Subject: Six-rotor drone for our unattended docks

Hello,

We guard and inspect industrial sites. We want an electric six-rotor inspection drone that lives in a dock, flies its round several times a day, and charges with nobody there. We need 100 a year. It is a mid-priced working tool: cost matters, but reliability comes first.

The dock exists. Its bay is 1.7 m clear both ways and 500 mm high, and the drone may land 50 mm off centre in any direction. Three contact plates, each 150 mm across, lie at 120° on a 945 mm circle, one of them at the tail. The two front plates carry the charger's 25.2 V, at up to 8 A. The dock ties the tail plate to the return. The drone's contacts must be dead in flight. Normal touchdown is at up to 0.5 m/s and must damage nothing.

With its camera alone it must hover for 36 minutes. It must also lift a 2 kg payload, up to 200 mm high, fixed under the belly without opening the aircraft. For gusts we want full thrust of at least 1.8 times the loaded weight. One person lifts it out for service, so it may weigh 8 kg at most without payload.

The camera must be steadied. It must turn 150° to each side and tilt from 15° above level to straight down, at 100°/s or faster.

It flies in rain. Our people must be able to make it dead from outside, and to cut the rotors from the ground even if the flight computer hangs. A broken arm must be replaceable on site with hand tools.

Please tell us what you propose.

Regards,
Head of site operations

The designer's answer:

## What the dock and the flight ask

My first mass budget is 6.3 kg. The pieces as sized add up to about 7.2 kg: battery 2.4, motors 1.2, frame with floor, deck and lid 1.5, and the rest 2.1. I work with 7.2.

- **Flight:** (7.2 + 2) × 9.81 = 90 N loaded, or 15 N a rotor.
- **Touchdown:** I estimate that the aircraft sags 2.2 mm on its feet, still to be tested. At 0.5 m/s that gives 1 + √(1 + 0.5² / (9.81 × 0.0022)) = 4.55 g. Taking the same factor with payload, each foot bears 90 × 4.55 / 3 = 137 N.
- **A caught foot:** the whole loaded weight sideways on one foot, 90 N × 303 mm = 27 N m of twist about its arm.
- **Room:** 1,700 less 50 on each side leaves 1,600 mm over the blade tips.

## Fitting the rotors and the frame into the bay

| Choice | Option | Result |
|---|---|---|
| Rotors | 21-inch, one plane, 20 mm between tips | 554 mm pitch, 1,642 mm over the tips: too wide |
| | 480 mm propellers, one plane, 500 mm pitch | 81 % of the disc area, about 11 % more power: 36 minutes take 85 % of the pack |
| | **21-inch, two planes, 500 mm pitch** | 1,534 mm; 36 minutes take 76 % |
| Frame | Flat plates with brackets | Six arm sockets and twelve box posts become separate parts |
| | Moulded sectors | Three moulds for 200 to 400 pieces a year each |
| | **Printed truss** | Sockets, posts and bosses in one piece; no moulds |
| Electronics | Whole body sealed | Shuts in the heat of six speed controllers |
| | **Open truss, small closed hold** | Only the unsealed units need the gasket |

Neighbouring discs overlap by 34 mm in plan, so three rotors stand 40 mm above the other three. One motor mount gives both heights. Its plate is 4 mm thick and lies 18 mm off the tube's axis, so turning the mount over moves the motor by 2 × 18 + 4 = 40 mm.

The contact plates put the legs near the arm ends. They hang under the three high motors, with the feet on a 944 mm circle. The side arms are not quite radial, which puts the two front feet 4 mm beside their plates' centres. At 50 mm off centre, a contact's edge therefore reaches up to 64 mm from the plate's centre, inside its 75 mm radius. The 11 mm left allow 11 / 472 rad = 1.3° of heading error.

## The truss and the hold under the battery

The frame has rims 2.5 mm thick, 80 mm apart over all. To suit the printer's bed it splits into eight sectors of three shapes. Laps join them, and pegs locate the end and side sectors in the floor.

Floor, four walls and deck enclose 200 × 184 × 40 mm. This box is meant to keep the electronics dry and is also a beam under the battery. The aluminium floor takes the heat of the computer and radio, 14 W together. I estimate 0.06 mm of sag under the battery, so √(9.81 / 0.00006) / 2π = 64 Hz. That lies above rotor speed in loaded hover (45 Hz) and below blade passing. Near full throttle, at 67 Hz, the rotors cross it, which needs a test and, if the battery shakes, thicker cross walls.

## Arms that take the landing

All six carbon tubes are alike: 22 × 20 × 230 mm. They enter their sockets by 55 or 66 mm and stop on a shoulder. Touchdown bends a tube with 137 N × 183 mm = 25 N m at a side socket's mouth, and a foot caught along its arm with 27 N m. On a section modulus of 331 mm³ the larger gives 82 MPa, low for roll-wrapped carbon.

Two M4 bolts cross socket and tube. I estimate that one alone bears 29 N m against the 27 of a caught foot, a thin margin. A seat torn that way could let an arm turn in flight and drop the aircraft on someone, and aircraft practice asks for 1.5 × 27 = 40.5 N m. Two bolts bear 2 × 29 = 58 N m, so they need not share the load evenly, and the leads still pass under them.

At the motor end, the clamp holds about 20 N m. A 4 mm dowel would add 15 and fall 5.5 short; the 6 mm dowel adds 15 × 6 / 4 = 22.5, which makes 42.5 N m. That is only 5 % over, on an estimated grip, so a twist test must prove it; failing that, the clamp must be longer, with more screws. Its hole leaves the tube a section modulus of about 250 mm³ there, so a foot caught along its arm makes at most 27,000 / 250 = 108 MPa on average. The hole's edge sees at least three times that, 324 MPa, which must be checked against the tube maker's strength before release. The twist of 40.5 N m puts 40,500 / (2π × 10.5² × 1) = 58 MPa of shear into the tube's wall, so a quarter of its plies lie at 45°.

## Turning the rotors and the camera

| Axis | Needs | Has |
|---|---|---|
| Rotor, loaded hover | 0.85 × 15 / 33 = 0.39 N m | 0.5 N m rated |
| Rotor, 33 N at 4,000 rpm | 0.85 N m | 0.85 N m peak |
| Pan | 0.009 N m to reach 120°/s in 0.1 s | 0.06 N m rated |
| Tilt | 0.009 + 0.013 N m, if 5 mm out of balance | 0.03 N m rated |

For the camera I take the whole unit's 0.27 kg, at 40 mm radius, which is more than really turns. The rotors are direct-drive outrunners with two 686 bearings each. On a full pack, full throttle means 4,470 rpm, 22 A and about 1.06 N m. That is above the 0.85 N m I count as peak, but inside the motor's 25 A and the controller's 40 A, so it is for short bursts only.

The camera hangs on four rubber dampers, with two safety ties. The pan shaft and the tilt pivot are hollow for its leads. The module's 3 W leaves through a 0.5 mm layer of gap filler into the aluminium bezel. I estimate 40 K over the air when it stands still, to be tested.

## Power that can be cut without the flight computer

The pack is 22.2 V × 22 Ah = 488 Wh. Six switching transistors feed the speed controllers, and a seventh feeds the avionics. The outside arming switch turns off all seven. The radio's own output cuts the six drives. Neither passes through the flight computer.

Two more transistors close the charging path only when the tail contact feels the dock and the flight computer agrees. The two charging feet are therefore dead in flight. Fed from the battery, the tail foot would keep its 5 V sensing level in the air, behind 10 kΩ: 0.5 mA at most, harmless but not dead. The power board therefore draws this level, and the drive of the two charging transistors, from the charger's side of them. When the tail contact leaves its plate, the transistors open and the level vanishes. This costs a few more parts on the board.

Motor, light and contact leads run inside the arms. At the low motors the three phase wires lie flat, and a rubber plug keeps them away from the bell.

## What each piece is made of

| Pieces | Material | Process and its demand |
|---|---|---|
| Frame sectors, boxes, walls, leg sockets, feet, bracket, yoke, ball, covers | PA12 | Powder printing; tube sockets reamed, bearing seat bored |
| Floor, gimbal plate | Aluminium 6061-T6, 1 mm | Laser cut, flat |
| Deck | Aluminium 5052-H32, 0.8 mm | Laser cut; two battery stops bent at 1 mm inside radius |
| Lid | PC, 1 mm | Formed over one tool; pockets drafted 7° |
| Motor mounts, clamp caps | Aluminium 6061-T6 | Milled; all of the mount but its back face and the pockets there in one set-up |
| Hub adapters, bezel, tilt pivot | Aluminium 6061-T6 | Turned |
| Charging contacts | Brass C360, nickel plated | Turned |
| Light lenses | PETG | Filament printing |
| Light and power boards | FR4 | Circuit board |
| Gaskets, pads; lead plugs | Foam; EPDM | Laser cut |
| Tubes, propellers, motors, controllers, battery, avionics, camera module | – | Bought |

## Building it and replacing an arm

Sectors and walls go onto the floor first, each ready with its inserts and boxes. The corner sectors slide on last. Arms are wired on the bench, pushed home and bolted. Electronics, camera, deck, battery and lid follow, then the propellers.

To change an arm, take off the lid, unplug the leads, and remove two cross bolts and two pinch screws. On a leg arm the battery and deck must come off too, because the leads of its light and contact end in the hold.

## Does it meet the brief?

| Target | Verdict |
|---|---|
| 100 a year | Met: the lid's forming tool is the only mould |
| Bay 1.7 m, 50 mm off centre | Met: 1,634 mm |
| Height 500 mm | Met: about 415 mm |
| 8 kg without payload | Met by the sum, 7.2 kg; to be weighed |
| 36 minutes' hover | To be tested: 620 W × 0.6 h = 372 of 488 Wh. With 2 kg more it falls to about 25 minutes |
| 2 kg payload, 200 mm high | Met: four M4 points under the belly, 259 mm above ground |
| Thrust 1.8 times loaded weight | Met by calculation: 198 / 90 = 2.2 |
| Touchdown at 0.5 m/s | To be tested. The legs have no springs; from about 1 m/s I expect nylon to bed in at single screws |
| Charging on the dock's contacts | Not shown yet: at 50 mm off centre the heading must be true within 1.3°, which landing trials must show, or the contacts must be smaller; a full charge takes at least 22 / 8 = 2.75 h |
| Contacts dead in flight | Met: off the dock the charging transistors are open, and the tail contact's sensing level has no supply |
| Pan 150° each way | Met: 170° |
| Tilt 15° up to straight down | Met in travel: 20° up, 90° down. Looking up straight ahead, the nose arm blocks part of the picture. This stays open: please tell us if you need that view, as the camera would have to hang lower or further forward |
| 100°/s | Met: 120°/s |
| Steady picture | Open: pan and tilt are steadied, roll is not. A third axis or levelling of the image must be added, then tested |
| Rain | To be tested. The truss is open, so everything outside the hold relies on its own sealing. The gimbal motors, battery and bearings aren't specified as sealed yet and must be |
| Dead from outside; rotors cut from the ground | Met |
| Arm replaced on site | Met; leg arms take longer |
| Several rounds a day, reliably | Time allows 24 / (0.6 + 2.75) = 7 a day. The life of battery and bearings at that pace has yet to be worked out |
| Mid-priced | Not costed; parts and labour at 100 a year must be added up first |

design.py (build123d, millimetres) builds the pieces and their assembly, and ends with product, the parts list, where each made piece names the folder of its shop programs. Its other words: bodies: what moves as one, the first standing still; joins: how the copies of a body hold; joints: a tree, each at 0 in the pose drawn; cables: drawn only; order: each copy with the way it comes from, and how far; show: about six seconds of the product at work; in_place: wound, tied or threaded where it sits; carries: the load of its use; yearly: how many are made in a year; spec: the ratings, loads, sizes and flows of such a product; drives: what moves each axis; tools: tool points with their payload; balances: it walks, flies, swims or balances. Part 1 of 4:

FILE: design.py
"""Six-rotor inspection drone for a charging dock. The nose points to -y; the feet stand on z = 0."""

import functools
import math

from build123d import *


# ---- Layout
MOTOR_CIRCLE = 500  # radius
ARM_Z = 303  # arm axes above the ground
SIDE_ANGLE = 22.5  # side arms, from the cross axis
END_ARM, SIDE_ARM = 200, 211  # motor axis to socket mouth
BLADE_ANGLES = (6.5, 58, -62.5, -3, 66, -55.5)  # propellers at rest, from the nose anticlockwise
CAMERA_Y, CAMERA_Z, CAMERA_TILT = -151, 177, 25

# ---- Fasteners
M2_CLEAR, M25_CLEAR, M3_CLEAR, M4_CLEAR = 2.4, 2.9, 3.4, 4.5
M4_COARSE = 4.8  # ISO 273 coarse, where the long prints of the frame are screwed to the floor
M2_INSERT, M3_INSERT, M4_INSERT = 3, 4, 5  # holes for heat-set inserts
PILOT_22, PILOT_29 = 1.7, 2.3  # holes for thread-forming screws
LEAD_IN, RUNNING, PRINT_PLAY = 0.5, 0.04, 0.2  # chamfer; play of a turned pilot or a ground tube; play between prints

# ---- Frame: z = 0 in the plane of the arms, about which it is symmetric
FRAME_HALF, RIM = 40, 2.5  # half depth; thickness of the upper and lower rim
ARCH_START, ARCH_END, ARCH_LOW = 80, 8, 14  # the rims arch down to each socket: distances from its mouth, height there
END_RIB = ((9, 292, 5), (12.5, 268, 5), (26, 242, 4.5), (48, 225, 4), (70, 212, 3.2), (102, 192.5, 3), (135, 174, 3.2), (157, 165.5, 4), (182, 162.5, 4.5), (206, 166, 5), (227, 174, 5))  # x, y, radius
SIDE_RIB = ((234, 157.5, 5), (207, 143, 5), (182, 118, 4), (165, 87, 3.3), (153, 45, 3), (150, 0, 3))
RIB_PROUD = 0.5
OPENING = ((0, 199), (58, 191), (94, 169), (119, 141), (132, 112), (132, 86), (129, 52), (122, 0))  # inner edge of the rims
RIM_WINDOW = ((-74, 4), (-73, 24), (-44, 6))  # each side of an arm, from its mouth
RAIL, RAIL_START, RAIL_INSET = 2, 24, 0.975  # the middle rail: thickness, start behind a mouth, inner edge as a share of the lid's outline
POST, POST_DEPTH = 4, 13
BOSS_D, BOSS_END = 11, 29  # for the lid's and the floor's inserts
BARREL_D, BARREL_TAIL_D, BARREL_L, BARREL_WAY = 27.5, 23.5, 100, 20
COLLAR_D, COLLAR_L = 32, 11
EAR_Y, EAR_W, EAR_H, EAR_GRIP, EAR_HEX = 15.5, 39, 14, 8, 5.8
SLIT, SLIT_L = 1.5, 22
BOLT_AT, BOLT_D = (12, 28), 4  # two bolts cross socket and tube, so far from the tube's end: they keep the arm in and bear 29 N m each, together 191 N at a foot
BOLT_BOSS, BOLT_SEAT, BOLT_HEX = 12, 17, 7.3  # its boss; seats of head and nut, from the axis; the nut's pocket
WEB_AT, WEB_L, WEB = 91, 14, 3  # ties the barrel's inner end to the rims
BAY = Pos(104, 195) * Rot(0, 0, -30)  # middle of a slanted bay's outer edge: x along it, y outward
BAY_POST, BAY_SEAM = 36, 41  # the frame is split at its posts to suit the printer's bed
SIDE_BAY = Pos(153, 0) * Rot(0, 0, -90)
SIDE_BOX_POST, SIDE_POST_X, SIDE_POST_Y, SIDE_SEAM = 53, 159.5, 86, 90
BOX_SEAT = 14  # rear face of the posts, behind the outer edge
TONGUE_L, TONGUE_W, LAP_SCREW = 32, 14, 9  # lap under the next sector's rim, and its screw from the seam
END_TONGUE, SIDE_TONGUE, TONGUE_EDGE = 30.5, 34, 0.8  # inner faces of the tongues; lead-in
CUP_WALL, CUP_H, END_CUP, SIDE_CUP = 1.6, 3, (-60, 55), (0, 95)  # a corner sector stops on the tongues' ends: wall, height, angles
PEG_D, PEG_H, END_PEG, SIDE_PEG = 4, 1.6, (122, 164), (138, 76)  # locate end and side sectors in the floor
PEG_SLOT = 5.6  # one peg of a sector stands in a hole, the other in a slot this long, which takes up the print's length
END_LAP = BAY * Pos(BAY_SEAM + LAP_SCREW, -30)
SIDE_LAP = Pos(142, SIDE_SEAM + LAP_SCREW) * Rot(0, 0, 90)
SMA_X, SMA_Y, SMA_PAD, SMA_HOLE = 166, 78, 3, 6.5  # SMA bulkhead, 1/4-36

# ---- Bay boxes, each with a speed controller
BOX_H, BOX_WALL, BOX_FLANGE, BOX_FLANGE_OVER = 51, 1.2, 2, 9
BAY_BOX_W, BAY_BOX_FACE = 63, -5
SIDE_BOX_W, SIDE_BOX_FACE = 97, 2
ESC_L, ESC_W, ESC_UNDER, ESC_OVER, ESC_TAB, ESC_PITCH, ESC_SEAT = 41, 30, 5, 6, 2, 49, 1.5
ESC_PLUGS = {"motor": (12, -2, 14, 7), "supply": (-12, -10, 11, 6), "signal": (-1, -4, 6, 4)}  # keyed sockets: x, y, length, width

# ---- Lid
LID_EDGE = ((0, 219), (40, 215), (75, 204), (108, 186), (137, 161), (157, 134), (166, 110), (161, 86), (149, 57), (142, 28), (140, 0))
LID_LEVELS = ((1, 1, 0), (0.965, 0.985, 7), (0.905, 0.955, 16), (0.81, 0.89, 27), (0.68, 0.78, 38), (0.52, 0.62, 47), (0.35, 0.43, 53), (0.18, 0.23, 56.2), (0.04, 0.05, 57))  # share of width, of length; height
LID_OVAL = (158, 219)  # the waist fades into this oval toward the crown
LID_SHEET, LID_WALL, LID_SEAT = 1, 0.87, 1  # before forming; after it on the dome, and under the screws
LID_SCREWS = ((0, 210, 90), (104, 178, 55), (158, 110, 0), (132, 0, 0))  # x, y, the way its pocket opens
POCKET_R, POCKET_DRAFT, POCKET_FLARE, POCKET_H = 9.5, 7, 28, 40
LID_VENT, LID_VENT_D = (39, 61, 51.5), 6
LID_HOLE = 5.5  # under the washers
GASKET_EDGES = ((1.012, 1.008), (0.965, 0.975))  # as shares of the lid's outline, whose edge lands on it wherever the trim falls
GASKET, SPACER_D, SPACER_H = 3, 8, 2  # foam, squeezed by a third when the screws seat on the spacers

# ---- Arms and motor mounts: x outward from the motor's axis, z = 0 on the tube's axis
TUBE_D, TUBE_BORE, TUBE_L, TUBE_END = 22, 20, 230, 36
PLATE_D, PLATE_T, PLATE_DROP = 52, 4, 18
CLAMP_W, CLAMP_FROM, CLAMP_TO, CLAMP_GAP, CAP_H, CLAMP_R = 36, 32, 57, 0.5, 14, 3
CLAMP_HOLES = [(-x, y) for x in (38, 51) for y in (-14, 14)]
CLAMP_THREAD, CAP_EDGE = 8, 1  # depth of thread; radius of the cap's edge
MOUNT_FILLET = 10
MOUNT_POCKET, MOUNT_POCKETS = (19, 11, 3, 9), [(-45.5, y) for y in (-10.5, 10.5)]  # in the back, behind the tube's unbroken seat: length, width, corner, depth
MOUNT_DRAIN, MOUNT_DRAINS = 2.5, [(-44.5, y) for y in (-14, 14)]  # from those pockets to the clamp's gap
MOUNT_WINDOWS = ((17.5, 0), (0, 18.5), (0, -18.5))  # drilled under the motor, as large as its relief
DOWEL_X, DOWEL_D, DOWEL_L, DOWEL_OUT = -46.5, 6, 12, 2  # stands in the seat and enters the tube, which sets the motor's roll and reach
DOWEL_HOLE, DOWEL_DRILL = 5.98, 5.8
LEAD_NOTCH_D, LEAD_NOTCH_X = 16, -27.5  # lets a low motor's wires rise to the tube
PHASE_D, PHASE_PITCH, PHASE_LOW, PHASE_Z = 2.4, 2.5, 4.5, -7  # those wires; their height over the plate, and in the tube
LEAD_PLUG_T, LEAD_PLUG_IN = 3, 2
MOTOR_HOLE_CIRCLE, MOTOR_RELIEF = 25, 11  # four M3 on 25
LEG_HOLES = [(x, y) for x in (-9, 9) for y in (-17, 17)]

# ---- Motor, from its mounting face
MOTOR_D, MOTOR_H, MOTOR_BASE_H, MOTOR_BELL_H, MOTOR_FAN_H = 60, 60, 13, 44, 52
MOTOR_SHAFT, MOTOR_SHAFT_BORE, MOTOR_PILOT, MOTOR_POST_D = 6, 3, 3, 15.5
MOTOR_WALL, MOTOR_FLOOR, MOTOR_BOSS_D, MOTOR_THREAD = 0.7, 2.8, 5.5, 5
STATOR_D, STATOR_Z, STATOR_H, TEETH, TOOTH, POLES = 50, 18, 10, 24, 2.4, 28
CORE_D, CORE_T, CORE_HUB_D, SPOKES, SPOKE = 30, 1.6, 18, 4, 2  # the ring of iron under the teeth, and the hub and spokes that carry it
AIR_GAP, MAGNET_GAP, RING_BORE = 0.4, 1.4, 55  # the steel ring behind the magnets
MOTOR_BEARING_D, MOTOR_BEARING_H, MOTOR_BEARING_Z = 13, 5, (4, 27)  # 686
MOTOR_LEAD_Z, MOTOR_LEAD_D = 6.5, 6

# ---- Hub adapter and propeller
ADAPTER_D, ADAPTER_H, ADAPTER_BORE, ADAPTER_BORE_H = 29, 12, 6, 4
HUB_PILOT, HUB_CIRCLE, HUB_H, HUB_L, HUB_W = 6, 18, 6, 34, 25
ADAPTER_SINK_D, ADAPTER_SEAT = 6, 3.5
BLADE = ((8, 18, 0, 4.2, 3.2, 0), (20, 17, 7, 4.6, 4.8, 0), (32, 20, 21, 4.6, 8, 0), (50, 27, 25, 3.8, 11, 0), (72, 34, 23, 3.3, 11.5, 1), (100, 38.5, 19, 2.9, 11, 1.5), (135, 38.5, 15, 2.4, 10.5, 2), (175, 33.5, 12, 2, 9.5, 3), (215, 26, 10, 1.5, 7.5, 3), (248, 19, 8.5, 1.1, 5.5, 1.5), (267, 12, 7.5, 0.8, 4, 0.5))  # radius, chord, angle, thickness, height, lead

# ---- Legs
LEG_LEAN = 5
LEG = Pos(-5, 0, -20) * Rot(0, LEG_LEAN, 0)  # the leg's axis, from the mount's origin
LEG_D, LEG_BORE, LEG_L, LEG_TOP, BOND = 16, 14, 230, -35, 0.4
LEG_FLANGE_D, LEG_FLANGE_H, LEG_FLANGE_SEAT = 48, 6.5, 4.5
LEG_SOCKET_W, LEG_SOCKET_END, LEG_WAY, LEG_HOLLOW, LEG_WALL = 26, -71, 13, 19, 2.2
LIGHT_L, LIGHT_W, LIGHT_H, LIGHT_WALL, LIGHT_Z, LIGHT_SEAT = 78, 18, 6.5, 1.2, -29, 11
LIGHT_BOARD, LIGHT_FEED = (72, 13, 1), 32  # size; place of its lead
FOOT_IN, FOOT_D, FOOT_SOLE_D, FOOT_H, FOOT_SOLE = 28, 38, 34, 31, 1.5
FOOT_COLLAR_D, FOOT_COLLAR_H, FOOT_LUG_H, FOOT_WALL = 23, 44, 38, 2
FOOT_DRAIN, FOOT_DRAIN_R = (8, 3), 13  # two slots in the sole let out the rain that runs down inside the leg
CONTACT_D, CONTACT_H, CONTACT_PIN_D, CONTACT_PIN_H, CONTACT_CUP = 20, 2.5, 10, 6, 2.5

# ---- Camera: origin where pan and tilt cross
BALL_R, BALL_HALF, BALL_WALL, BALL_FRONT, BALL_MOUTH = 40, 26.3, 1.6, 31, 43
BEZEL_D, BEZEL_T, BEZEL_EDGE, BEZEL_BORE, BEZEL_SPIGOT, WINDOW_D, WINDOW_T, WINDOW_PLAY = 49, 2, 0.8, 38, 5, 41, 1.5, 0.2
WEB_T, WEB_BORE, LENS_D = 3, 21, 20  # the bezel's web takes the camera's heat from its lens barrel, through gap filler
SEAL_BORE, SEAL_CORD, SEAL_ROOT, SEAL_GROOVE, SEAL_AT = 40, 1.5, 40.6, 2, 2.5  # an O-ring, squeezed by a fifth, seals and holds the bezel
BULKHEAD, SENSOR_W, SENSOR_H, SENSOR_L, SENSOR_EAR = 22, 21, 26, 30, 17
SENSOR_PORTS, MICRO_PLUG = (-7, 0, 7), (5, 3, 2)  # sockets in its back, for plugs that pass the pivot
CHEEK_IN, CHEEK_OUT, CHEEK_W, CHEEK_LOW, CHEEK_R, CHEEK_WALL, COVER_T = 27, 35.5, 53, -26, 11, 2, 1.5
BRIDGE_LOW, BRIDGE_WAY, BRIDGE_SEAT = 43, 8, 3
COVER_HOLES = [(y, z) for y in (-19, 19) for z in (-17, 36)]
TILT_MOTOR = (35, 12, 5, 11, 22, 2)  # diameter, height, bore, hole circles of rotor and stator, thread
PAN_MOTOR = (40, 17, 8, 22, 30, 2.5)
PIVOT_BEARING, BEARING_SEAT = (10, 19, 5), 19.03  # 6800, bonded into a bored seat
PIVOT_NECK, PIVOT_BORE, PIVOT_FLANGE_D, PIVOT_FLANGE_T, PIVOT_CIRCLE = 12, 7.7, 24, 1.5, 19
PIVOT_WALL, PIVOT_FLOAT, PIVOT_EDGE, LINER = 4, 0.3, 0.3, (8, 6.4, 12)  # the cheek round the neck; play of the bearing on its journal; lead-in; the liner's sizes
PAN_RANGE, TILT_RANGE = 170, (-20, 90)  # tilt is counted down from level
PAN_STOP_R, PAN_LUG, PAN_STUD_L = 23, (3, 3.4, 10), 12  # a lug on the yoke meets a stud in the plate at 172.5 degrees
TILT_STOP_R, TILT_GROOVE, TILT_OVER, STOP_SEAT = 17, (3.6, 3.4), 2, 31.5  # a screw in the cheek runs in a groove in the ball, a little beyond the range
DAMPERS = [(x, y) for x in (-28, 28) for y in (-21, 21)]
DAMPER_D, DAMPER_H, DAMPER_NECK, DAMPER_LIP = 14, 10, 7, 1.8
TIED, TIE_SPAN, TIE_SLACK = (1, 2), 11, 2.5  # two dampers have a tie through them, which catches the camera if they pull out

# ---- Floor and hold. Floor, four walls and deck make a closed box for the electronics, and a beam across the frame under the battery.
SHEET, DECK_T = 1, 0.8
FLOOR_Z = ARM_Z - FRAME_HALF  # its upper face
FLOOR_EDGE = ((0, 220), (58, 197), (110, 187), (141, 151), (169, 112), (150, 88), (134, 48), (141, 0))  # a quarter's corners
FLOOR_WINDOWS = (((50, 105), (128, 105), (144, 120), (124, 137), (114, 160), (88, 177), (50, 190)), ((107, 38), (126, 38), (131, 68), (128, 86), (107, 86)))  # in each quarter
TAIL_WINDOW = (174, 60, 40)  # behind the sensors: y, width, length
FLOOR_BREAK = 0.25  # edge break of its outline and windows, on both faces
BRIDGE_TOP = FLOOR_Z - 2 * SHEET - DAMPER_H - PAN_MOTOR[1] - CAMERA_Z
HOLD_X, HOLD_Y, HOLD_H = 100, 92, 40  # inside, from the middle; height
CROSS_T, WALL, WALL_FOOT, LEDGE, WALL_GROOVE = 1.6, 1.2, 4, 6, 3
SQUEEZED = 1.3  # what is left of a 2 mm foam gasket when the deck seats on the walls
LEDGE_Z = HOLD_H - SQUEEZED
WALL_BOSS, WALL_BOSS_OUT, CROSS_BOSSES, SIDE_BOSSES = 8, 6, (-94, -62, 62, 94), (-30, 30)
WALL_HOLES = [(x, s * (HOLD_Y + WALL_BOSS_OUT)) for s in (-1, 1) for x in CROSS_BOSSES] + [(s * (HOLD_X + WALL_BOSS_OUT), y) for s in (1, -1) for y in SIDE_BOSSES]
PILLAR_D, PILLAR_HALF = 10, SIDE_TONGUE - PRINT_PLAY / 2  # a cross wall's ends stand between the tongues of the side laps
RIM_NOTCH, WALL_WINDOW = 131, (116, 29, 16, 24)  # room for the lower rim; way for a motor's lead: x, z, width, height
STRUT_T, WINDOW_COLLAR = 7, 2
GROMMET_HOLE, GROMMET_X, GROMMET_Z = 14, (-78, -30, 30, 78), 28
PAYLOAD_X, PAYLOAD_Y, PAYLOAD_BOSS, PAYLOAD_PAD, PAYLOAD_PROUD = 116, 16, 11, 8.5, 3  # M4, in pads of the side walls that stand below the floor's screw heads
PAYLOAD_NUTS = [(x, y) for x in (PAYLOAD_X, -PAYLOAD_X) for y in (-PAYLOAD_Y, PAYLOAD_Y)]
HOLD_VENT, HOLD_VENT_D = (-72, -50), 5

# ---- Deck, battery and what the hold contains
DECK_Z = FLOOR_Z + HOLD_H  # its lower face
DECK_X, DECK_EAR = HOLD_X + 2, 9
BATTERY, BATTERY_Y, PAD = (91, 206, 62), 10, 2
STOP_W, STOP_H, STOP_R = 84, 18, 1  # bent up at both ends of the battery
STOP_Y = [BATTERY_Y + side * (BATTERY[1] / 2 + PAD) for side in (-1, 1)]  # their inner faces
CRADLE, CRADLE_POST = BATTERY[0] / 2 + 0.5, (8, 3, 58)  # posts on the cross walls, each side of the battery
STRAP_W, STRAP_T, STRAP_X, STRAP_SLOT, STRAP_Z = 20, 1.2, (-24, 24), 3, 12.5
PLUG_AT, PLUG, PLUG_PINS, PLUG_COLLAR, PLUG_PROUD = (58, 63), (12, 26), 14, 5, 6
POWER_BOARD, POWER_Y, BOARD_POST, BOARD_POST_D = (180, 72, 1.6), 45, 5, 4.2
POWER_HOLES = ((-40, -31), (40, -31), (-78, 30), (0, 30), (78, 30))
BATTERY_PADS = (PLUG_AT[0], PLUG_AT[1] - POWER_Y)
SOCKET_DECK = HOLD_H - BOARD_POST - POWER_BOARD[2]  # from the board to the deck
ESC_PADS, ESC_PAD_PITCH = [(x, -30) for x in (51, 67, 83, -83, -67, -51)], 5  # XT30
FRONT_PORTS = {"computer": -32.5, "light 3": -26, "light 2": -19.5, "light 1": -13, "autopilot A": -6.5, "autopilot B": 6.5, "gimbal": 19.5, "radio": 32.5}
POWER_PORTS = {**{name: (x, -30.5) for name, x in FRONT_PORTS.items()}, "signals": (-4, 6), "switch": (-71, -1), "cut": (-84, 6), "foot 1": (24, 29), "foot 2": (-14, 17.5), "foot 3": (-64, 24)}
RECEIVER_Y, RECEIVER_D, RECEIVER_H = 128, 50, 15  # ahead of the middle
BRACKET_Y, BRACKET_H, BRACKET_W, BRACKET_T, BRACKET_HOLES, BRACKET_WAY = HOLD_Y + 8, 85, 16, 3, (9, 31), 10
CASES = {  # size, place on the floor, sockets on top
    "Autopilot": ((44, 84, 20), (-11, -41), {"rotor 1": (14, -17), "rotor 2": (14, 17), "rotor 3": (14, 34), "rotor 4": (-14, 34), "rotor 5": (-14, 17), "rotor 6": (-14, -17), "supply A": (0, 34), "supply B": (0, 17), "signals": (0, 0), "battery": (0, -17), "gimbal": (14, -34), "computer": (-14, 0), "rangefinder": (14, 0), "receiver": (0, -34)}),
    "Computer": ((56, 76, 18), (-64, -40), {"supply": (20, 30), "radio": (20, 15), "autopilot": (20, 0), "landing camera": (0, 30), "camera supply": (20, -22), "camera data": (20, -14)}),
    "Radio": ((48, 66, 14), (69, -42), {"supply": (-16, 26), "cut": (-16, 17), "computer": (-16, 8), "antenna 1": (14, 26), "antenna 2": (0, 26)}),
    "Gimbal driver": ((28, 40, 10), (28, -56), {"supply": (5, 14), "autopilot": (-5, 14), "inertial sensor": (0, 5), "pan motor": (5, -3), "pan encoder": (5, -11), "tilt motor": (-5, -3), "tilt encoder": (-5, -11)}),
    "Rangefinder": ((34, 22, 18), (30, 137), {"lead": (0, 0)}),
    "Landing camera": ((34, 22, 14), (-30, 137), {"lead": (0, 0)}),
}
CASE_INSET, EYE_D, PORT_H = 5, 14, 3
SWITCH_AT = (16, -188)

# ---- Antennas
ANTENNA_OUT, ANTENNA_DROP, ANTENNA_D, ANTENNA_TIP = 49, 123, 11, 7

UP = (Align.CENTER, Align.CENTER, Align.MIN)
DOWN = (Align.CENTER, Align.CENTER, Align.MAX)
FLIP = Rot(180, 0, 0)

# Each arm's frame lies on its motor's axis; arms 2, 4 and 6 carry the legs, and their mounts are turned over.
HEADINGS = (-90, -SIDE_ANGLE, SIDE_ANGLE, 90, 180 - SIDE_ANGLE, 180 + SIDE_ANGLE)
ARMS = [Rot(0, 0, 60 * k - 90) * Pos(MOTOR_CIRCLE, 0, ARM_Z) * Rot(0, 0, way - 60 * k + 90) for k, way in enumerate(HEADINGS)]
MOUTHS = [arm * Pos(-(SIDE_ARM if k % 3 else END_ARM), 0) for k, arm in enumerate(ARMS)]
END_SOCKET, CORNER_SOCKET = (Pos(0, 0, -ARM_Z) * MOUTHS[k] for k in (3, 2))


def spot(place, x=0, y=0, z=0):
    """A point of a placed piece."""
    return (place * Pos(x, y, z)).position


def way(place, x=0, y=0, z=1):
    """A direction of a placed piece."""
    return (spot(place, x, y, z) - place.position).normalized()


def circle_of(diameter, count=4, start=45):
    return [(diameter / 2 * math.cos(a), diameter / 2 * math.sin(a)) for a in (math.radians(start + 360 * k / count) for k in range(count))]


def all_round(quarter):
    """A closed row of points from its quarter, which runs from the y axis to the x axis."""
    half = [*quarter, *((x, -y) for x, y in quarter[-2::-1])]
    return [*half, *((-x, y) for x, y in half[-2:0:-1])]


def outline(quarter, z=0):
    """The smooth face inside such a row."""
    points = all_round(quarter)
    steps = [0]
    for a, b in zip(all_round(LID_EDGE), all_round(LID_EDGE)[1:] + [LID_EDGE[0]]):
        steps.append(steps[-1] + math.dist(a, b))
    shared = steps if len(quarter) == len(LID_EDGE) else None
    return Face(Wire(Edge.make_spline([Vector(x, y, z) for x, y in points], periodic=True, parameters=shared)))


def lid_edge(across=1, along=1):
    return [(x * across, y * along) for x, y in LID_EDGE]


LID_HOLES = sorted({(sx * x, sy * y, (a if sx > 0 else 180 - a) * sy % 360) for x, y, a in LID_SCREWS for sx in (1, -1) for sy in (1, -1)})


# ---------------------------------------------------------------- frame


def arch_radius():
    run, fall = ARCH_START - ARCH_END, FRAME_HALF - ARCH_LOW
    return (run**2 + fall**2) / (2 * fall)


def rib_centre(point, radius):
    """A rib follows the arch of the nearer socket, a little proud of the rim."""
    run = max(0, *(ARCH_START + spot(socket.inverse(), point.X, abs(point.Y)).X for socket in (END_SOCKET, CORNER_SOCKET)))
    rise = math.sqrt(arch_radius() ** 2 - run**2)
    return Vector(point.X, point.Y, FRAME_HALF - arch_radius() + rise - (radius - RIB_PROUD) * arch_radius() / rise)


def rib(rows, start, end):
    """The round rib along the upper rim's outer edge, between two shares of its length."""
    plan, sizes = Edge.make_spline([Vector(x, y) for x, y, _ in rows]), Edge.make_spline([Vector(*row) for row in rows])
    shares = [start + (end - start) * k / 11 for k in range(12)]
    radii = [(sizes @ t).Z for t in shares]
    centres = [rib_centre(plan @ t, r) for t, r in zip(shares, radii)]
    rings = []
    for k, (centre, r) in enumerate(zip(centres, radii)):
        along = centres[min(k + 1, 11)] - centres[max(k - 1, 0)]
        rings.append(Wire.make_circle(r, Plane(centre, x_dir=along.cross(Vector(0, 0, 1)), z_dir=along)))
    return Solid.make_loft(rings)


WHOLE_SIDE_RIB = (*SIDE_RIB, *((x, -y, r) for x, y, r in SIDE_RIB[-2::-1]))


@functools.cache
def frame_plan():
    """The frame from above, out to the middle of its ribs."""
    with BuildSketch() as plan:
        with BuildLine():
            tail = Spline(*[(x, y) for x, y, _ in END_RIB])
            side = Spline(*[(x, y) for x, y, _ in WHOLE_SIDE_RIB])
            nose = Spline(*[(x, -y) for x, y, _ in END_RIB])
            Line(tail @ 1, side @ 0)
            Line(side @ 1, nose @ 1)
            Polyline(nose @ 0, (0, -END_RIB[0][1]), (0, END_RIB[0][1]), tail @ 0)
        make_face()
        mirror(about=Plane.YZ)
    return plan.sketch


def region(*corners):
    return Face(Wire.make_polygon([Vector(c) for c in corners]))


def rim_plan(area, socket=None):
    with BuildSketch() as plan:
        add(frame_plan())
        add(area, mode=Mode.INTERSECT)
        add(outline(OPENING), mode=Mode.SUBTRACT)
        for side in (1, -1) if socket else ():
            window = region(*(spot(socket, x, side * y) for x, y in RIM_WINDOW[::side]))
            add(window.fillet_2d(2, window.vertices()), mode=Mode.SUBTRACT)
    return plan.sketch


def rail_plan(area, gaps, socket=None):
    """The middle rail; gaps are (place, width, depth) of what it gives way to."""
    with BuildSketch() as plan:
        add(frame_plan())
        add(area, mode=Mode.INTERSECT)
        add(outline(lid_edge(RAIL_INSET, RAIL_INSET)), mode=Mode.SUBTRACT)
        for place, width, depth in gaps + ([(socket, 2 * RAIL_START, BARREL_L)] if socket else []):
            with Locations(place):
                Rectangle(width, depth, mode=Mode.SUBTRACT)
    return plan.sketch


def arched_rim(area, socket):
    """The upper rim of a sector with a socket."""
    with BuildPart() as rim:
        with BuildSketch(Plane(socket * Plane.XZ.location)):
            with BuildLine():
                for drop in (0, RIM):
                    Line((-300, FRAME_HALF - drop), (-ARCH_START, FRAME_HALF - drop))
                    TangentArc((-ARCH_START, FRAME_HALF - drop), (-ARCH_END + 2, ARCH_LOW - 1.5 - drop), tangent=(1, 0))
                Line((-300, FRAME_HALF), (-300, FRAME_HALF - RIM))
                Line((-ARCH_END + 2, ARCH_LOW - 1.5), (-ARCH_END + 2, ARCH_LOW - 1.5 - RIM))
            make_face()
        extrude(amount=200, both=True)
        extrude(rim_plan(area, socket), amount=2 * FRAME_HALF, dir=(0, 0, 1), mode=Mode.INTERSECT)
    return rim.part


def bolt_places(arm):
    """Where the bolts cross a socket, from its mouth; z points to the bolts' heads."""
    return [Pos(at + arm - TUBE_L - TUBE_END, 0) * Rot(90, 0, 0) for at in BOLT_AT]


def barrel(arm):
    """An arm socket, from its mouth inward along -x."""
    with BuildPart() as part:
        with BuildSketch():
            Polygon((0, 0), (0, COLLAR_D / 2 - 1), (-1, COLLAR_D / 2), (-COLLAR_L, COLLAR_D / 2), (-COLLAR_L - 3, BARREL_D / 2), (-0.65 * BARREL_L, BARREL_D / 2 - 0.5), (-BARREL_L, BARREL_TAIL_D / 2), (-BARREL_L, 0), align=None)
        revolve(axis=Axis.X)
        with BuildSketch(Plane.YZ):
            RectangleRounded(EAR_W, EAR_H, 4)
        extrude(amount=-COLLAR_L)
        with Locations((-WEB_AT, 0, 0)):
            Box(WEB_L, WEB, 2 * FRAME_HALF - RIM)
        with Locations(*(bolt * Pos(0, 0, BOLT_SEAT) for bolt in bolt_places(arm))):
            Cylinder(BOLT_BOSS / 2, 2 * BOLT_SEAT + 3, align=DOWN)
    return part.part


def socket_hollows(arm):
    """The tube's reamed seat with its shoulder, the cable way, the cross bolts' holes and seats, the slit and the pockets of the pinch screws."""
    depth = TUBE_L + TUBE_END - arm
    with BuildPart() as part:
        with BuildSketch():
            Polygon((1, 0), (1, TUBE_D / 2 + 1.8), (-0.8, TUBE_D / 2), (-depth, TUBE_D / 2), (-depth, BARREL_WAY / 2), (-BARREL_L - 1, BARREL_WAY / 2), (-BARREL_L - 1, 0), align=None)
        revolve(axis=Axis.X)
        for bolt in bolt_places(arm):
            with Locations(bolt):
                Cylinder(BOLT_D / 2, 2 * BOLT_SEAT)
                with Locations((0, 0, BOLT_SEAT)):
                    Cylinder(BOLT_D + 0.5, 20, align=UP)
            with BuildSketch(Plane(bolt).offset(-BOLT_SEAT)):
                RegularPolygon(BOLT_HEX / 2, 6, major_radius=False, rotation=30)
            extrude(amount=-20)
        Box(2 * SLIT_L, EAR_W + 2, SLIT)
        ears = [(-COLLAR_L / 2, side * EAR_Y) for side in (1, -1)]
        with Locations(*ears):
            Cylinder(M3_CLEAR / 2, EAR_H)
        for plane in (Plane.XY.offset(EAR_GRIP / 2), Plane.XY.offset(-EAR_GRIP / 2 - FRAME_HALF / 2)):
            with BuildSketch(plane), Locations(*ears):
                RegularPolygon(EAR_HEX / 2, 6, major_radius=False)
            extrude(amount=FRAME_HALF / 2)
    return part.part


def box_post():
    """A post with the boss that a bay box is screwed to; y = 0 is the frame's outer edge."""
    with BuildPart() as part:
        with Locations((0, POST_DEPTH / 2 - BOX_SEAT)):
            Box(POST, POST_DEPTH, 2 * FRAME_HALF - RIM)
        with BuildSketch(Plane.XZ.offset(BOX_SEAT)):
            Circle(M3_INSERT)
        extrude(amount=-8.5)
    return part.part


def tongue(low):
    """Laps under the next sector's upper rim, with play and a lead-in; its screw lies at the origin."""
    with BuildPart() as part:
        for side, top in ((Align.MIN, FRAME_HALF - RIM - PRINT_PLAY / 2), (Align.MAX, FRAME_HALF - RIM)):  # beyond the seam, and its root
            with BuildSketch(Plane.XY.offset(low)):
                with Locations((TONGUE_W / 2 - TONGUE_L / 2, 0)):
                    SlotOverall(TONGUE_L, TONGUE_W)
                with Locations((-LAP_SCREW, 0)):
                    Rectangle(TONGUE_L, TONGUE_L, align=(side, Align.CENTER), mode=Mode.INTERSECT)
            extrude(amount=top - low)
            if side == Align.MIN:
                chamfer([edge for edge in part.edges().filter_by(Plane.XY) if edge.center().X > 1 - LAP_SCREW], TONGUE_EDGE)
    return part.part


def cup(lap, angles):
    """A wall under a corner sector's upper rim, round the end of a tongue."""
    inner = (TONGUE_W + PRINT_PLAY) / 2
    with BuildPart() as part:
        section = turned((inner, 0), (inner, -CUP_H), (inner + CUP_WALL, -CUP_H), (inner + CUP_WALL, 0))
        revolve(section.moved(Rot(0, 0, angles[0])), Axis.Z, angles[1] - angles[0])
    return part.part.moved(Pos(lap.position.X, lap.position.Y, FRAME_HALF - RIM))


def pegs(places):
    """Stand on the upper rim."""
    with BuildPart() as part:
        with BuildSketch(Plane.XY.offset(FRAME_HALF)), Locations(*places):
            Circle(PEG_D / 2)
        extrude(amount=PEG_H)
        chamfer(part.edges().group_by(Axis.Z)[-1], LEAD_IN)
    return part.part


def rim_bosses(places):
    with BuildPart() as part:
        with BuildSketch(Plane.XY.offset(BOSS_END)), Locations(*places):
            Circle(BOSS_D / 2)
        extrude(amount=FRAME_HALF - BOSS_END - 1)
    return part.part


def rim_holes(places, diameter, top, depth):
    """Holes in the upper rim and the same in the lower."""
    with BuildPart() as part:
        for z in (top - depth, -top):
            with BuildSketch(Plane.XY.offset(z)), Locations(*places):
                Circle(diameter / 2)
            extrude(amount=depth)
    return part.part


def box_insert_hole():
    with BuildPart() as part:
        with BuildSketch(Plane.XZ.offset(BOX_SEAT)):
            Circle(M3_INSERT / 2)
        extrude(amount=-6.5)
    return part.part


def box_gaps(bay, post):
    return [(bay, 2 * post, 60), (bay * Pos(0, -BOX_SEAT - 15), 2 * (post + BOX_FLANGE_OVER + 1), 30)]


def mirrored(place):
    """The same place on the other side of the long axis."""
    return Pos(-place.position.X, place.position.Y) * Rot(0, 0, -place.orientation.Z)


def make_end_sector():
    """Nose or tail of the frame, with its two slanted bays."""
    outer, inner = spot(BAY, BAY_SEAM, 160), spot(BAY, BAY_SEAM, -80)
    area = region((-inner.X, inner.Y), inner, outer, (-outer.X, outer.Y))
    bays, laps = (BAY, mirrored(BAY)), (END_LAP, mirrored(END_LAP) * Rot(0, 0, 180))
    posts = [bay * Pos(side * BAY_POST, 0) for bay in bays for side in (1, -1)]
    screws = [(x, y) for x, y, _ in LID_HOLES if y > LID_SCREWS[2][1]]
    edge = rib(END_RIB, 0, 0.72) & Solid.extrude(area, (0, 0, 2 * FRAME_HALF))
    with BuildPart() as sector:
        add(arched_rim(area, END_SOCKET))
        add([edge, edge.mirror(Plane.YZ)])
        add(rim_bosses(screws))
        with Locations(*laps):
            add(tongue(END_TONGUE))
        mirror(about=Plane.XY)
        add(pegs([(side * END_PEG[0], END_PEG[1]) for side in (1, -1)]).mirror(Plane.XY))
        with Locations(END_SOCKET):
            add(barrel(END_ARM))
        extrude(rail_plan(area, [gap for bay in bays for gap in box_gaps(bay, BAY_POST)], END_SOCKET), amount=RAIL / 2, both=True)
        with Locations(*posts):
            add(box_post())
            add(box_insert_hole(), mode=Mode.SUBTRACT)
        with Locations(END_SOCKET):
            add(socket_hollows(END_ARM), mode=Mode.SUBTRACT)
        add(rim_holes(screws, M4_INSERT, FRAME_HALF, 9), mode=Mode.SUBTRACT)
        add(rim_holes(laps, M4_INSERT, FRAME_HALF - RIM, 9), mode=Mode.SUBTRACT)
    return sector.part


def make_corner_sector():
    """A side arm's socket; turned over, it serves all four corners."""
    side, end = SIDE_SEAM + PRINT_PLAY, BAY_SEAM + PRINT_PLAY
    area = region((100, side), (300, side), (300, 260), spot(BAY, end, 100), spot(BAY, end, -70))
    screws, room = [LID_SCREWS[2][:2]], Solid.extrude(area, (0, 0, 2 * FRAME_HALF))
    with BuildPart() as sector:
        add(arched_rim(area, CORNER_SOCKET))
        add([rib(END_RIB, 0.6, 1) & room, rib(WHOLE_SIDE_RIB, 0, 0.32) & room])
        add(rim_bosses(screws))
        add([cup(END_LAP, END_CUP), cup(SIDE_LAP, SIDE_CUP)])
        mirror(about=Plane.XY)
        with Locations(CORNER_SOCKET):
            add(barrel(SIDE_ARM))
        extrude(rail_plan(area, box_gaps(BAY, BAY_POST), CORNER_SOCKET), amount=RAIL / 2, both=True)
        with Locations(CORNER_SOCKET):
            add(socket_hollows(SIDE_ARM), mode=Mode.SUBTRACT)
        add(rim_holes(screws, M4_INSERT, FRAME_HALF, 9), mode=Mode.SUBTRACT)
        add(rim_holes([END_LAP, SIDE_LAP], M4_CLEAR, FRAME_HALF, RIM), mode=Mode.SUBTRACT)
    return sector.part


def make_side_sector():
    """The waist, with the pad of an antenna."""
    area = region((100, -SIDE_SEAM), (200, -SIDE_SEAM), (200, SIDE_SEAM), (100, SIDE_SEAM))
    screws, laps = [LID_SCREWS[3][:2]], (SIDE_LAP, FLIP * SIDE_LAP * FLIP)
    with BuildPart() as sector:
        extrude(rim_plan(area).moved(Pos(0, 0, FRAME_HALF - RIM)), amount=RIM, dir=(0, 0, 1))
        add(rib(WHOLE_SIDE_RIB, 0.22, 0.78) & Solid.extrude(area, (0, 0, 2 * FRAME_HALF)))
        add(rim_bosses(screws))
        with Locations(*laps):
            add(tongue(SIDE_TONGUE))
            with Locations((HOLD_Y - SIDE_LAP.position.Y - 3, 0, SIDE_TONGUE + 1)):  # the step that a cross wall stops on
                Box(6, TONGUE_W - 4, 3, align=DOWN)
        add(pegs([(SIDE_PEG[0], side * SIDE_PEG[1]) for side in (1, -1)]))
        mirror(about=Plane.XY)
        extrude(rail_plan(area, box_gaps(SIDE_BAY, SIDE_BOX_POST) + [(Pos(SMA_X - SMA_PAD - 15, SMA_Y), 30, 12)]), amount=RAIL / 2, both=True)
        with Locations(*((SIDE_POST_X, side * SIDE_POST_Y) for side in (1, -1))):
            Box(POST_DEPTH, POST, 2 * FRAME_HALF - RIM)
        with Locations(*(SIDE_BAY * Pos(side * SIDE_BOX_POST, 0) for side in (1, -1))):
            add(box_post())
            add(box_insert_hole(), mode=Mode.SUBTRACT)
        with BuildSketch(Plane.YZ.offset(SMA_X)), Locations((SMA_Y - 1, 0)):
            RectangleRounded(20, 15, 3)
        extrude(amount=-SMA_PAD)
        with BuildSketch(Plane.YZ.offset(SMA_X)), Locations((SMA_Y - 10, 0)):
            Rectangle(6, RAIL + 2)
        extrude(amount=-10)
        with BuildSketch(Plane.YZ.offset(SMA_X)), Locations((SMA_Y, 0)):
            Circle(SMA_HOLE / 2)
        extrude(amount=SMA_PAD + 1, both=True, mode=Mode.SUBTRACT)
        add(rim_holes(screws, M4_INSERT, FRAME_HALF, 9), mode=Mode.SUBTRACT)
        add(rim_holes(laps, M4_CLEAR, FRAME_HALF, 9), mode=Mode.SUBTRACT)
    return sector.part


def bay_box(width, face, post):
    """A box that goes in from inside and is open to the air there; z = 0 bears on the posts, +z is inward."""
    depth = BOX_SEAT + face
    with BuildPart() as box:
        with BuildSketch(Plane.XY.offset(-depth)):
            RectangleRounded(width, BOX_H, 2)
        extrude(amount=depth)
        chamfer(box.edges().group_by(Axis.Z)[0], 0.8)
        with BuildSketch():
            RectangleRounded(2 * (post + BOX_FLANGE_OVER), BOX_H, 2)
        extrude(amount=BOX_FLANGE)
        with BuildSketch(Plane.XY.offset(BOX_WALL - depth)):
            RectangleRounded(width - 2 * BOX_WALL, BOX_H - 2 * BOX_WALL, 1)
        extrude(amount=depth + BOX_FLANGE, mode=Mode.SUBTRACT)
        with BuildSketch(Plane.XY.offset(BOX_WALL - depth)), GridLocations(ESC_PITCH, 0, 2, 1):  # bosses of the speed controller
            Circle(3.5)
            Circle(PILOT_29 / 2, mode=Mode.SUBTRACT)
        extrude(amount=depth - BOX_WALL + ESC_SEAT)
        with GridLocations(2 * post, 0, 2, 1):
            Cylinder(M3_CLEAR / 2, BOX_FLANGE, align=UP, mode=Mode.SUBTRACT)
    return box.part


def make_bay_box():
    return bay_box(BAY_BOX_W, BAY_BOX_FACE, BAY_POST)


def make_side_box():
    return bay_box(SIDE_BOX_W, SIDE_BOX_FACE, SIDE_BOX_POST)


# ---------------------------------------------------------------- lid


def lid_levels(wall=0):
    """Level outlines of the lid's outer shape, or of what lies a wall's thickness inside it."""
    levels = []
    for k, (across, along, z) in enumerate(LID_LEVELS):
        below, above = LID_LEVELS[max(k - 1, 0)], LID_LEVELS[min(k + 1, len(LID_LEVELS) - 1)]
        slope_x, slope_y = (math.atan2(above[2] - below[2], (below[i] - above[i]) * LID_OVAL[i]) for i in (0, 1))
        sink = wall * math.cos((slope_x + slope_y) / 2)
        fade = min(1, 1.6 * (1 - across))
        shrink = (across - wall * math.sin(slope_x) / LID_OVAL[0], along - wall * math.sin(slope_y) / LID_OVAL[1])
        pulls = [1 - fade + fade / math.hypot(x / LID_OVAL[0], y / LID_OVAL[1]) for x, y in LID_EDGE]
        levels.append(outline([(x * shrink[0] * pull, y * shrink[1] * pull) for (x, y), pull in zip(LID_EDGE, pulls)], z - sink).outer_wire())
    return levels


def lid_pockets(radius, floor):
    """The twelve screw pockets, open toward the edge."""
    with BuildPart() as pocket:
        with BuildSketch(Plane.XY.offset(floor)):
            with BuildLine():
                back = CenterArc((0, 0), radius, 90 + POCKET_FLARE, 180 - 2 * POCKET_FLARE)
                Polyline(back @ 0, back @ 0 - 25 * (back % 0), back @ 1 + 25 * (back % 1), back @ 1)
            make_face()
        extrude(amount=POCKET_H, dir=(0, 0, 1), taper=-POCKET_DRAFT)
    return [Pos(x, y) * Rot(0, 0, angle) * pocket.part for x, y, angle in LID_HOLES]


def make_lid():
    room = Solid.make_loft(lid_levels(LID_WALL)).cut(*lid_pockets(POCKET_R + LID_WALL - 0.4, -2))
    with BuildPart() as lid:
        add(Solid.make_loft(lid_levels()))
        add(lid_pockets(POCKET_R, LID_SEAT), mode=Mode.SUBTRACT)
        add(room, mode=Mode.SUBTRACT)
        with Locations(*((x, y) for x, y, _ in LID_HOLES)):
            Cylinder(LID_HOLE / 2, 3 * LID_WALL, mode=Mode.SUBTRACT)
        with Locations(*((side * LID_VENT[0], *LID_VENT[1:]) for side in (1, -1))):
            Cylinder(LID_VENT_D / 2, 10, mode=Mode.SUBTRACT)
    return lid.part


def make_lid_gasket():
    holes = [(x, y) for x, y, _ in LID_HOLES]
    with BuildPart() as gasket:
        with BuildSketch():
            add(outline(lid_edge(*GASKET_EDGES[0])))
            add(outline(lid_edge(*GASKET_EDGES[1])), mode=Mode.SUBTRACT)
            with Locations(*holes):
                Circle(SPACER_D / 2 + 3)
                Circle(SPACER_D / 2 + 0.1, mode=Mode.SUBTRACT)
        extrude(amount=GASKET)
    return gasket.part


# ---------------------------------------------------------------- arms and rotors


def tube(diameter, bore, length):
    with BuildPart() as part:
        with BuildSketch():
            Circle(diameter / 2)
            Circle(bore / 2, mode=Mode.SUBTRACT)
        extrude(amount=length)
    return part.part


def make_arm_tube():
    """z = 0 is the motor's end."""
    with BuildPart() as arm:
        add(tube(TUBE_D - RUNNING, TUBE_BORE, TUBE_L))
        with Locations(*(Pos(0, 0, TUBE_L - at) * Rot(90, 0, 0) for at in BOLT_AT)):
            Cylinder(BOLT_D / 2, 2 * TUBE_D, mode=Mode.SUBTRACT)
        with Locations(Pos(0, 0, -DOWEL_X - TUBE_END) * Rot(0, -90, 0)):
            Cylinder((DOWEL_D + RUNNING) / 2, TUBE_D, align=UP, mode=Mode.SUBTRACT)
    return arm.part


def make_tube_bush():
    """Rubber, squeezed into the tube's outer end, which keeps the leads off the carbon's edge."""
    grip, bore = TUBE_BORE / 2 + 0.2, TUBE_BORE / 2 - 1.2
    with BuildPart() as bush:
        revolve(turned((bore + 0.8, -1.2), (TUBE_D / 2 - 0.3, -1.2), (TUBE_D / 2 - 0.3, 0), (grip, 0), (grip, 4), (grip - 0.7, 5), (bore, 5), (bore, -0.4)), Axis.Z)
    return bush.part


def make_lead_plug():
    """Rubber, squeezed into the tube of a low motor. Its slit slot grips the three wires, so that no pull lifts them to the bell."""
    with BuildPart() as plug:
        with BuildSketch():
            Circle(TUBE_BORE / 2 + 0.25)
            with Locations((PHASE_Z, 0)):
                SlotOverall(2 * PHASE_PITCH + PHASE_D, PHASE_D, rotation=90, mode=Mode.SUBTRACT)
                Rectangle(TUBE_BORE, 0.6, align=(Align.MAX, Align.CENTER), mode=Mode.SUBTRACT)
        extrude(amount=LEAD_PLUG_T)
    return plug.part


def clamp_plan():
    with BuildSketch() as plan, Locations((-(CLAMP_FROM + CLAMP_TO) / 2, 0)):
        RectangleRounded(CLAMP_TO - CLAMP_FROM, CLAMP_W, CLAMP_R)
    return plan.sketch


def mount_plan():
    with BuildSketch() as plan:
        with Locations((-CLAMP_TO / 2, 0)):
            RectangleRounded(CLAMP_TO, CLAMP_W, CLAMP_R)
        Circle(PLATE_D / 2)
        fillet(plan.vertices().filter_by_position(Axis.X, -PLATE_D / 2, 0), MOUNT_FILLET)
    return plan.sketch


def make_motor_mount():
    """Motor plate and lower half of the tube's clamp. The motor goes on either face."""
    with BuildPart() as mount:
        extrude(mount_plan().moved(Pos(0, 0, -PLATE_DROP - PLATE_T)), amount=PLATE_T, dir=(0, 0, 1))
        extrude(clamp_plan().moved(Pos(0, 0, -PLATE_DROP)), amount=PLATE_DROP - CLAMP_GAP)
        with BuildSketch(Plane.YZ):
            Circle(TUBE_D / 2)
        extrude(amount=-CLAMP_TO, mode=Mode.SUBTRACT)
        with Locations((LEAD_NOTCH_X, 0, -PLATE_DROP)):
            Cylinder(LEAD_NOTCH_D / 2, PLATE_DROP, align=UP, mode=Mode.SUBTRACT)
        with Locations((DOWEL_X, 0)):
            Cylinder(DOWEL_HOLE / 2, TUBE_D / 2 + DOWEL_L - DOWEL_OUT, align=DOWN, mode=Mode.SUBTRACT)
            Hole(DOWEL_DRILL / 2)
        with BuildSketch(Plane.XY.offset(-PLATE_DROP - PLATE_T)), Locations(*MOUNT_POCKETS):
            RectangleRounded(*MOUNT_POCKET[:3])
        extrude(amount=MOUNT_POCKET[3], mode=Mode.SUBTRACT)
        with Locations(*MOUNT_DRAINS):
            Hole(MOUNT_DRAIN / 2)
        with Locations((0, 0, -PLATE_DROP)):
            with Locations((0, 0), *MOUNT_WINDOWS):
                Hole(MOTOR_RELIEF / 2)
            with Locations(*circle_of(MOTOR_HOLE_CIRCLE)):
                Hole(M3_CLEAR / 2)
            with Locations(*LEG_HOLES):
                Hole(1.5)  # M3
        with Locations((0, 0, -CLAMP_GAP)), Locations(*CLAMP_HOLES):
            Cylinder(1.5, CLAMP_THREAD, align=DOWN, mode=Mode.SUBTRACT)  # M3
            Cylinder(1.25, CLAMP_THREAD + 2, align=DOWN, mode=Mode.SUBTRACT)
    return mount.part


def make_clamp_cap():
    with BuildPart() as cap:
        extrude(clamp_plan().moved(Pos(0, 0, CLAMP_GAP)), amount=CAP_H - CLAMP_GAP)
        fillet(cap.edges().group_by(Axis.Z)[-1], CAP_EDGE)
        with BuildSketch(Plane.YZ):
            Circle(TUBE_D / 2)
        extrude(amount=-CLAMP_TO, mode=Mode.SUBTRACT)
        with Locations((0, 0, CAP_H)), Locations(*CLAMP_HOLES):
            Hole(M3_CLEAR / 2)
    return cap.part


def turned(*profile):
    """A half section (radius, z) for a revolve about z."""
    with BuildSketch(Plane.XZ) as section:
        Polygon(*profile, align=None)
    return section.sketch


def make_motor_base():
    foot, lip, post, seat = PLATE_D / 2, MOTOR_D / 2 - 1.5, MOTOR_POST_D / 2, MOTOR_BEARING_D / 2
    low, high, top = MOTOR_BEARING_Z[0] + MOTOR_BEARING_H, MOTOR_BEARING_Z[1], MOTOR_BEARING_Z[1] + MOTOR_BEARING_H
    with BuildPart() as base:
        revolve(turned((seat, 0), (foot, 0), (foot + 0.5, 4), (lip, MOTOR_BASE_H), (lip - 1, MOTOR_BASE_H), (foot - 0.5, 4), (foot - 0.8, MOTOR_FLOOR), (post, MOTOR_FLOOR), (post, top), (seat, top), (seat, high), (seat - 0.5, high), (seat - 0.5, low), (seat, low)), Axis.Z)
        with Locations((0, 0, MOTOR_BASE_H - 5.5)), PolarLocations(lip, 4, 45):  # cooling slots
            Box(12, 22, 4, align=UP, mode=Mode.SUBTRACT)
        with BuildSketch(Plane.YZ.offset(-lip)), Locations((0, MOTOR_LEAD_Z)):
            RectangleRounded(MOTOR_LEAD_D + 3, MOTOR_LEAD_D + 1, 2)
        extrude(amount=4, mode=Mode.SUBTRACT)
        with Locations(*circle_of(MOTOR_HOLE_CIRCLE)):
            Cylinder(MOTOR_BOSS_D / 2, MOTOR_THREAD, align=UP)
            Cylinder(1.5, MOTOR_THREAD, align=UP, mode=Mode.SUBTRACT)
    return base.part


def make_motor_stator():
    with BuildPart() as stator:
        with BuildSketch(Plane.XY.offset(STATOR_Z)):
            Circle(STATOR_D / 2)
            Circle(STATOR_D / 2 - 1.2, mode=Mode.SUBTRACT)
            with PolarLocations(STATOR_D / 2, TEETH, 180 / TEETH):
                Rectangle(5, 2, mode=Mode.SUBTRACT)
            with PolarLocations(STATOR_D / 3, TEETH):
                Rectangle(15, TOOTH)
            Circle(CORE_D / 2)
            Circle(CORE_D / 2 - CORE_T, mode=Mode.SUBTRACT)
            with PolarLocations(0, SPOKES):
                Rectangle((CORE_D - CORE_T) / 2, SPOKE, align=(Align.MIN, Align.CENTER))
            Circle(CORE_HUB_D / 2)
            Circle(MOTOR_POST_D / 2, mode=Mode.SUBTRACT)
        extrude(amount=STATOR_H)
    return stator.part

def make_motor_winding():
    """Thirteen turns on each tooth, in delta."""
    ends = 1.5
    with BuildPart() as winding:
        with BuildSketch(Plane.XY.offset(STATOR_Z - ends)), PolarLocations(0, TEETH):
            Polygon((15.5, -1.8), (23.3, -2.8), (23.3, 2.8), (15.5, 1.8), align=None)
        extrude(amount=STATOR_H + 2 * ends)
        with BuildSketch(Plane.XY.offset(STATOR_Z)), PolarLocations(STATOR_D / 3, TEETH):
            Rectangle(15, TOOTH)
        extrude(amount=STATOR_H, mode=Mode.SUBTRACT)
        with BuildSketch(Plane.XY.offset(STATOR_Z - ends)):  # the phases' links, and their ends
            Circle(21)
            Circle(19, mode=Mode.SUBTRACT)
        extrude(amount=-1.5)
        with Locations((-20.5, 0, STATOR_Z - ends)):
            Box(3, 2 * PHASE_PITCH + PHASE_D, STATOR_Z - ends - PHASE_LOW + PHASE_D / 2, align=DOWN)
    return winding.part


def make_motor_magnets():
    with BuildPart() as magnets:
        with BuildSketch(Plane.XY.offset(STATOR_Z)):
            Circle(RING_BORE / 2)
            Circle(STATOR_D / 2 + AIR_GAP, mode=Mode.SUBTRACT)
            with PolarLocations(STATOR_D / 2, POLES):
                Rectangle(RING_BORE - STATOR_D - 0.6, MAGNET_GAP, mode=Mode.SUBTRACT)
        extrude(amount=STATOR_H)
    return magnets.part


def make_motor_bell():
    """A thin aluminium shell on a hollow steel shaft, with the steel ring of the magnets in its skirt."""
    rim, ring, shaft, seat, skirt = MOTOR_D / 2, RING_BORE / 2, (MOTOR_SHAFT - RUNNING) / 2, ADAPTER_D / 2, MOTOR_BASE_H + 0.7
    inside, low, high, end = rim - MOTOR_WALL, MOTOR_BEARING_Z[0] - 0.1, MOTOR_BEARING_Z[1] + MOTOR_BEARING_H + 0.1, MOTOR_H + MOTOR_PILOT
    spindle = ((MOTOR_SHAFT_BORE / 2, end), (MOTOR_SHAFT_BORE / 2, low - 1.4), (4, low - 1.4), (4, low), (shaft, low), (shaft, high), (4, high), (4, high + 1), (shaft, high + 2), (shaft, MOTOR_H - 8), (5, MOTOR_H - 6), (5, MOTOR_H - 2))
    within = ((seat - 0.5, MOTOR_H - 2), (seat + 2.5, MOTOR_H - 3), (rim - 4.4, MOTOR_FAN_H + 1), (inside, MOTOR_FAN_H - 1.5), (inside, STATOR_Z + STATOR_H), (ring, STATOR_Z + STATOR_H), (ring, STATOR_Z), (inside, STATOR_Z), (inside, skirt))
    outside = ((rim, skirt), (rim, MOTOR_FAN_H - 1), (rim - 1, MOTOR_FAN_H + 0.5), (rim - 4, MOTOR_FAN_H + 2), (seat + 3, MOTOR_H - 2), (seat, MOTOR_H), (shaft, MOTOR_H), (shaft, end - 0.4), (shaft - 0.4, end))
    with BuildPart() as bell:
        revolve(turned(*spindle, *within, *outside), Axis.Z)
        for k in range(6):  # fan slots
            with BuildSketch(Plane.YZ.rotated((0, 0, 60 * k)).offset(rim - 5)), Locations((0, (MOTOR_BELL_H + MOTOR_FAN_H) / 2 - 1)):
                SlotOverall(22, 5.5)
            extrude(amount=6, mode=Mode.SUBTRACT)
        with BuildSketch(Plane.XY.offset(MOTOR_FAN_H - 2)), PolarLocations(21.5, 6, 30):  # air inlets
            SlotOverall(14, 5, rotation=90)
        extrude(amount=10, mode=Mode.SUBTRACT)
        with Locations((0, 0, MOTOR_H)), Locations(*circle_of(HUB_CIRCLE)):
            Cylinder(MOTOR_BOSS_D / 2, MOTOR_THREAD, align=DOWN)
            Cylinder(1.5, MOTOR_THREAD, align=DOWN, mode=Mode.SUBTRACT)
    return bell.part


def make_motor_bearing():
    return tube(MOTOR_BEARING_D, MOTOR_SHAFT, MOTOR_BEARING_H)


def make_hub_adapter():
    rim, pilot, top = ADAPTER_D / 2, (HUB_PILOT - RUNNING) / 2, ADAPTER_H + HUB_H
    with BuildPart() as adapter:
        revolve(turned((0, ADAPTER_BORE_H), (ADAPTER_BORE / 2, ADAPTER_BORE_H), (ADAPTER_BORE / 2, 0.3), (ADAPTER_BORE / 2 + 0.3, 0), (rim - LEAD_IN, 0), (rim, LEAD_IN), (rim, ADAPTER_H - LEAD_IN), (rim - LEAD_IN, ADAPTER_H), (pilot, ADAPTER_H), (pilot, top - LEAD_IN), (pilot - LEAD_IN, top), (0, top)), Axis.Z)
        with Locations((0, 0, ADAPTER_H)):
            with Locations(*circle_of(HUB_CIRCLE)):
                CounterBoreHole(M3_CLEAR / 2, ADAPTER_SINK_D / 2, ADAPTER_H - ADAPTER_SEAT)
            with Locations(*circle_of(HUB_CIRCLE, 2, 90)):  # for lightness
                Hole(ADAPTER_SINK_D / 2)
            with Locations(*circle_of(HUB_CIRCLE, 2, 0)):
                Hole(1.5)  # M3
    return adapter.part


def propeller(hand):
    """21 x 7 inch, two blades along x; hand 1 turns anticlockwise seen from above."""
    sections = []
    for radius, chord, angle, thick, height, lead in BLADE:
        camber, full = (0.04 * chord, 0.5) if radius > 25 else (0, 0.12)
        points = []
        for k in range(13):  # over the top from the trailing edge, and back underneath
            along, side = -math.cos(math.pi * k / 6), math.sin(math.pi * k / 6)
            land = 0.2 * ((k < 6) - (k > 6))
            points.append((hand * chord / 2 * along, thick / 2 * side * (1 + full * along) + camber * (0.6 - along**2) + land))
        points = [spot(Pos(radius, hand * lead, height) * Rot(hand * angle, 0, 0), 0, y, z) for y, z in points]
        sections.append(Wire([Edge.make_spline(points, parameters=list(range(13))), Edge.make_line(points[-1], points[0])]))
    blade = Solid.make_loft(sections)
    with BuildPart() as part:
        with BuildSketch():
            Ellipse(HUB_L / 2, HUB_W / 2)
        extrude(amount=HUB_H)
        with PolarLocations(0, 2):
            add(blade)
        with Locations(FLIP):
            CounterSinkHole(HUB_PILOT / 2, HUB_PILOT / 2 + LEAD_IN, 2 * HUB_H, 90)
        with Locations(*circle_of(HUB_CIRCLE, 2, 0)):
            Hole(1.6)
    return part.part


def make_clockwise_propeller():
    return propeller(-1)


def make_anticlockwise_propeller():
    return propeller(1)


# ---------------------------------------------------------------- legs

LIGHT = LEG * Location(Plane((LIGHT_SEAT, 0, LIGHT_Z), x_dir=(0, 0, 1), z_dir=(1, 0, 0)))  # x up the leg, z outward
FOOT = Pos(-FOOT_IN, 0, -ARM_Z)
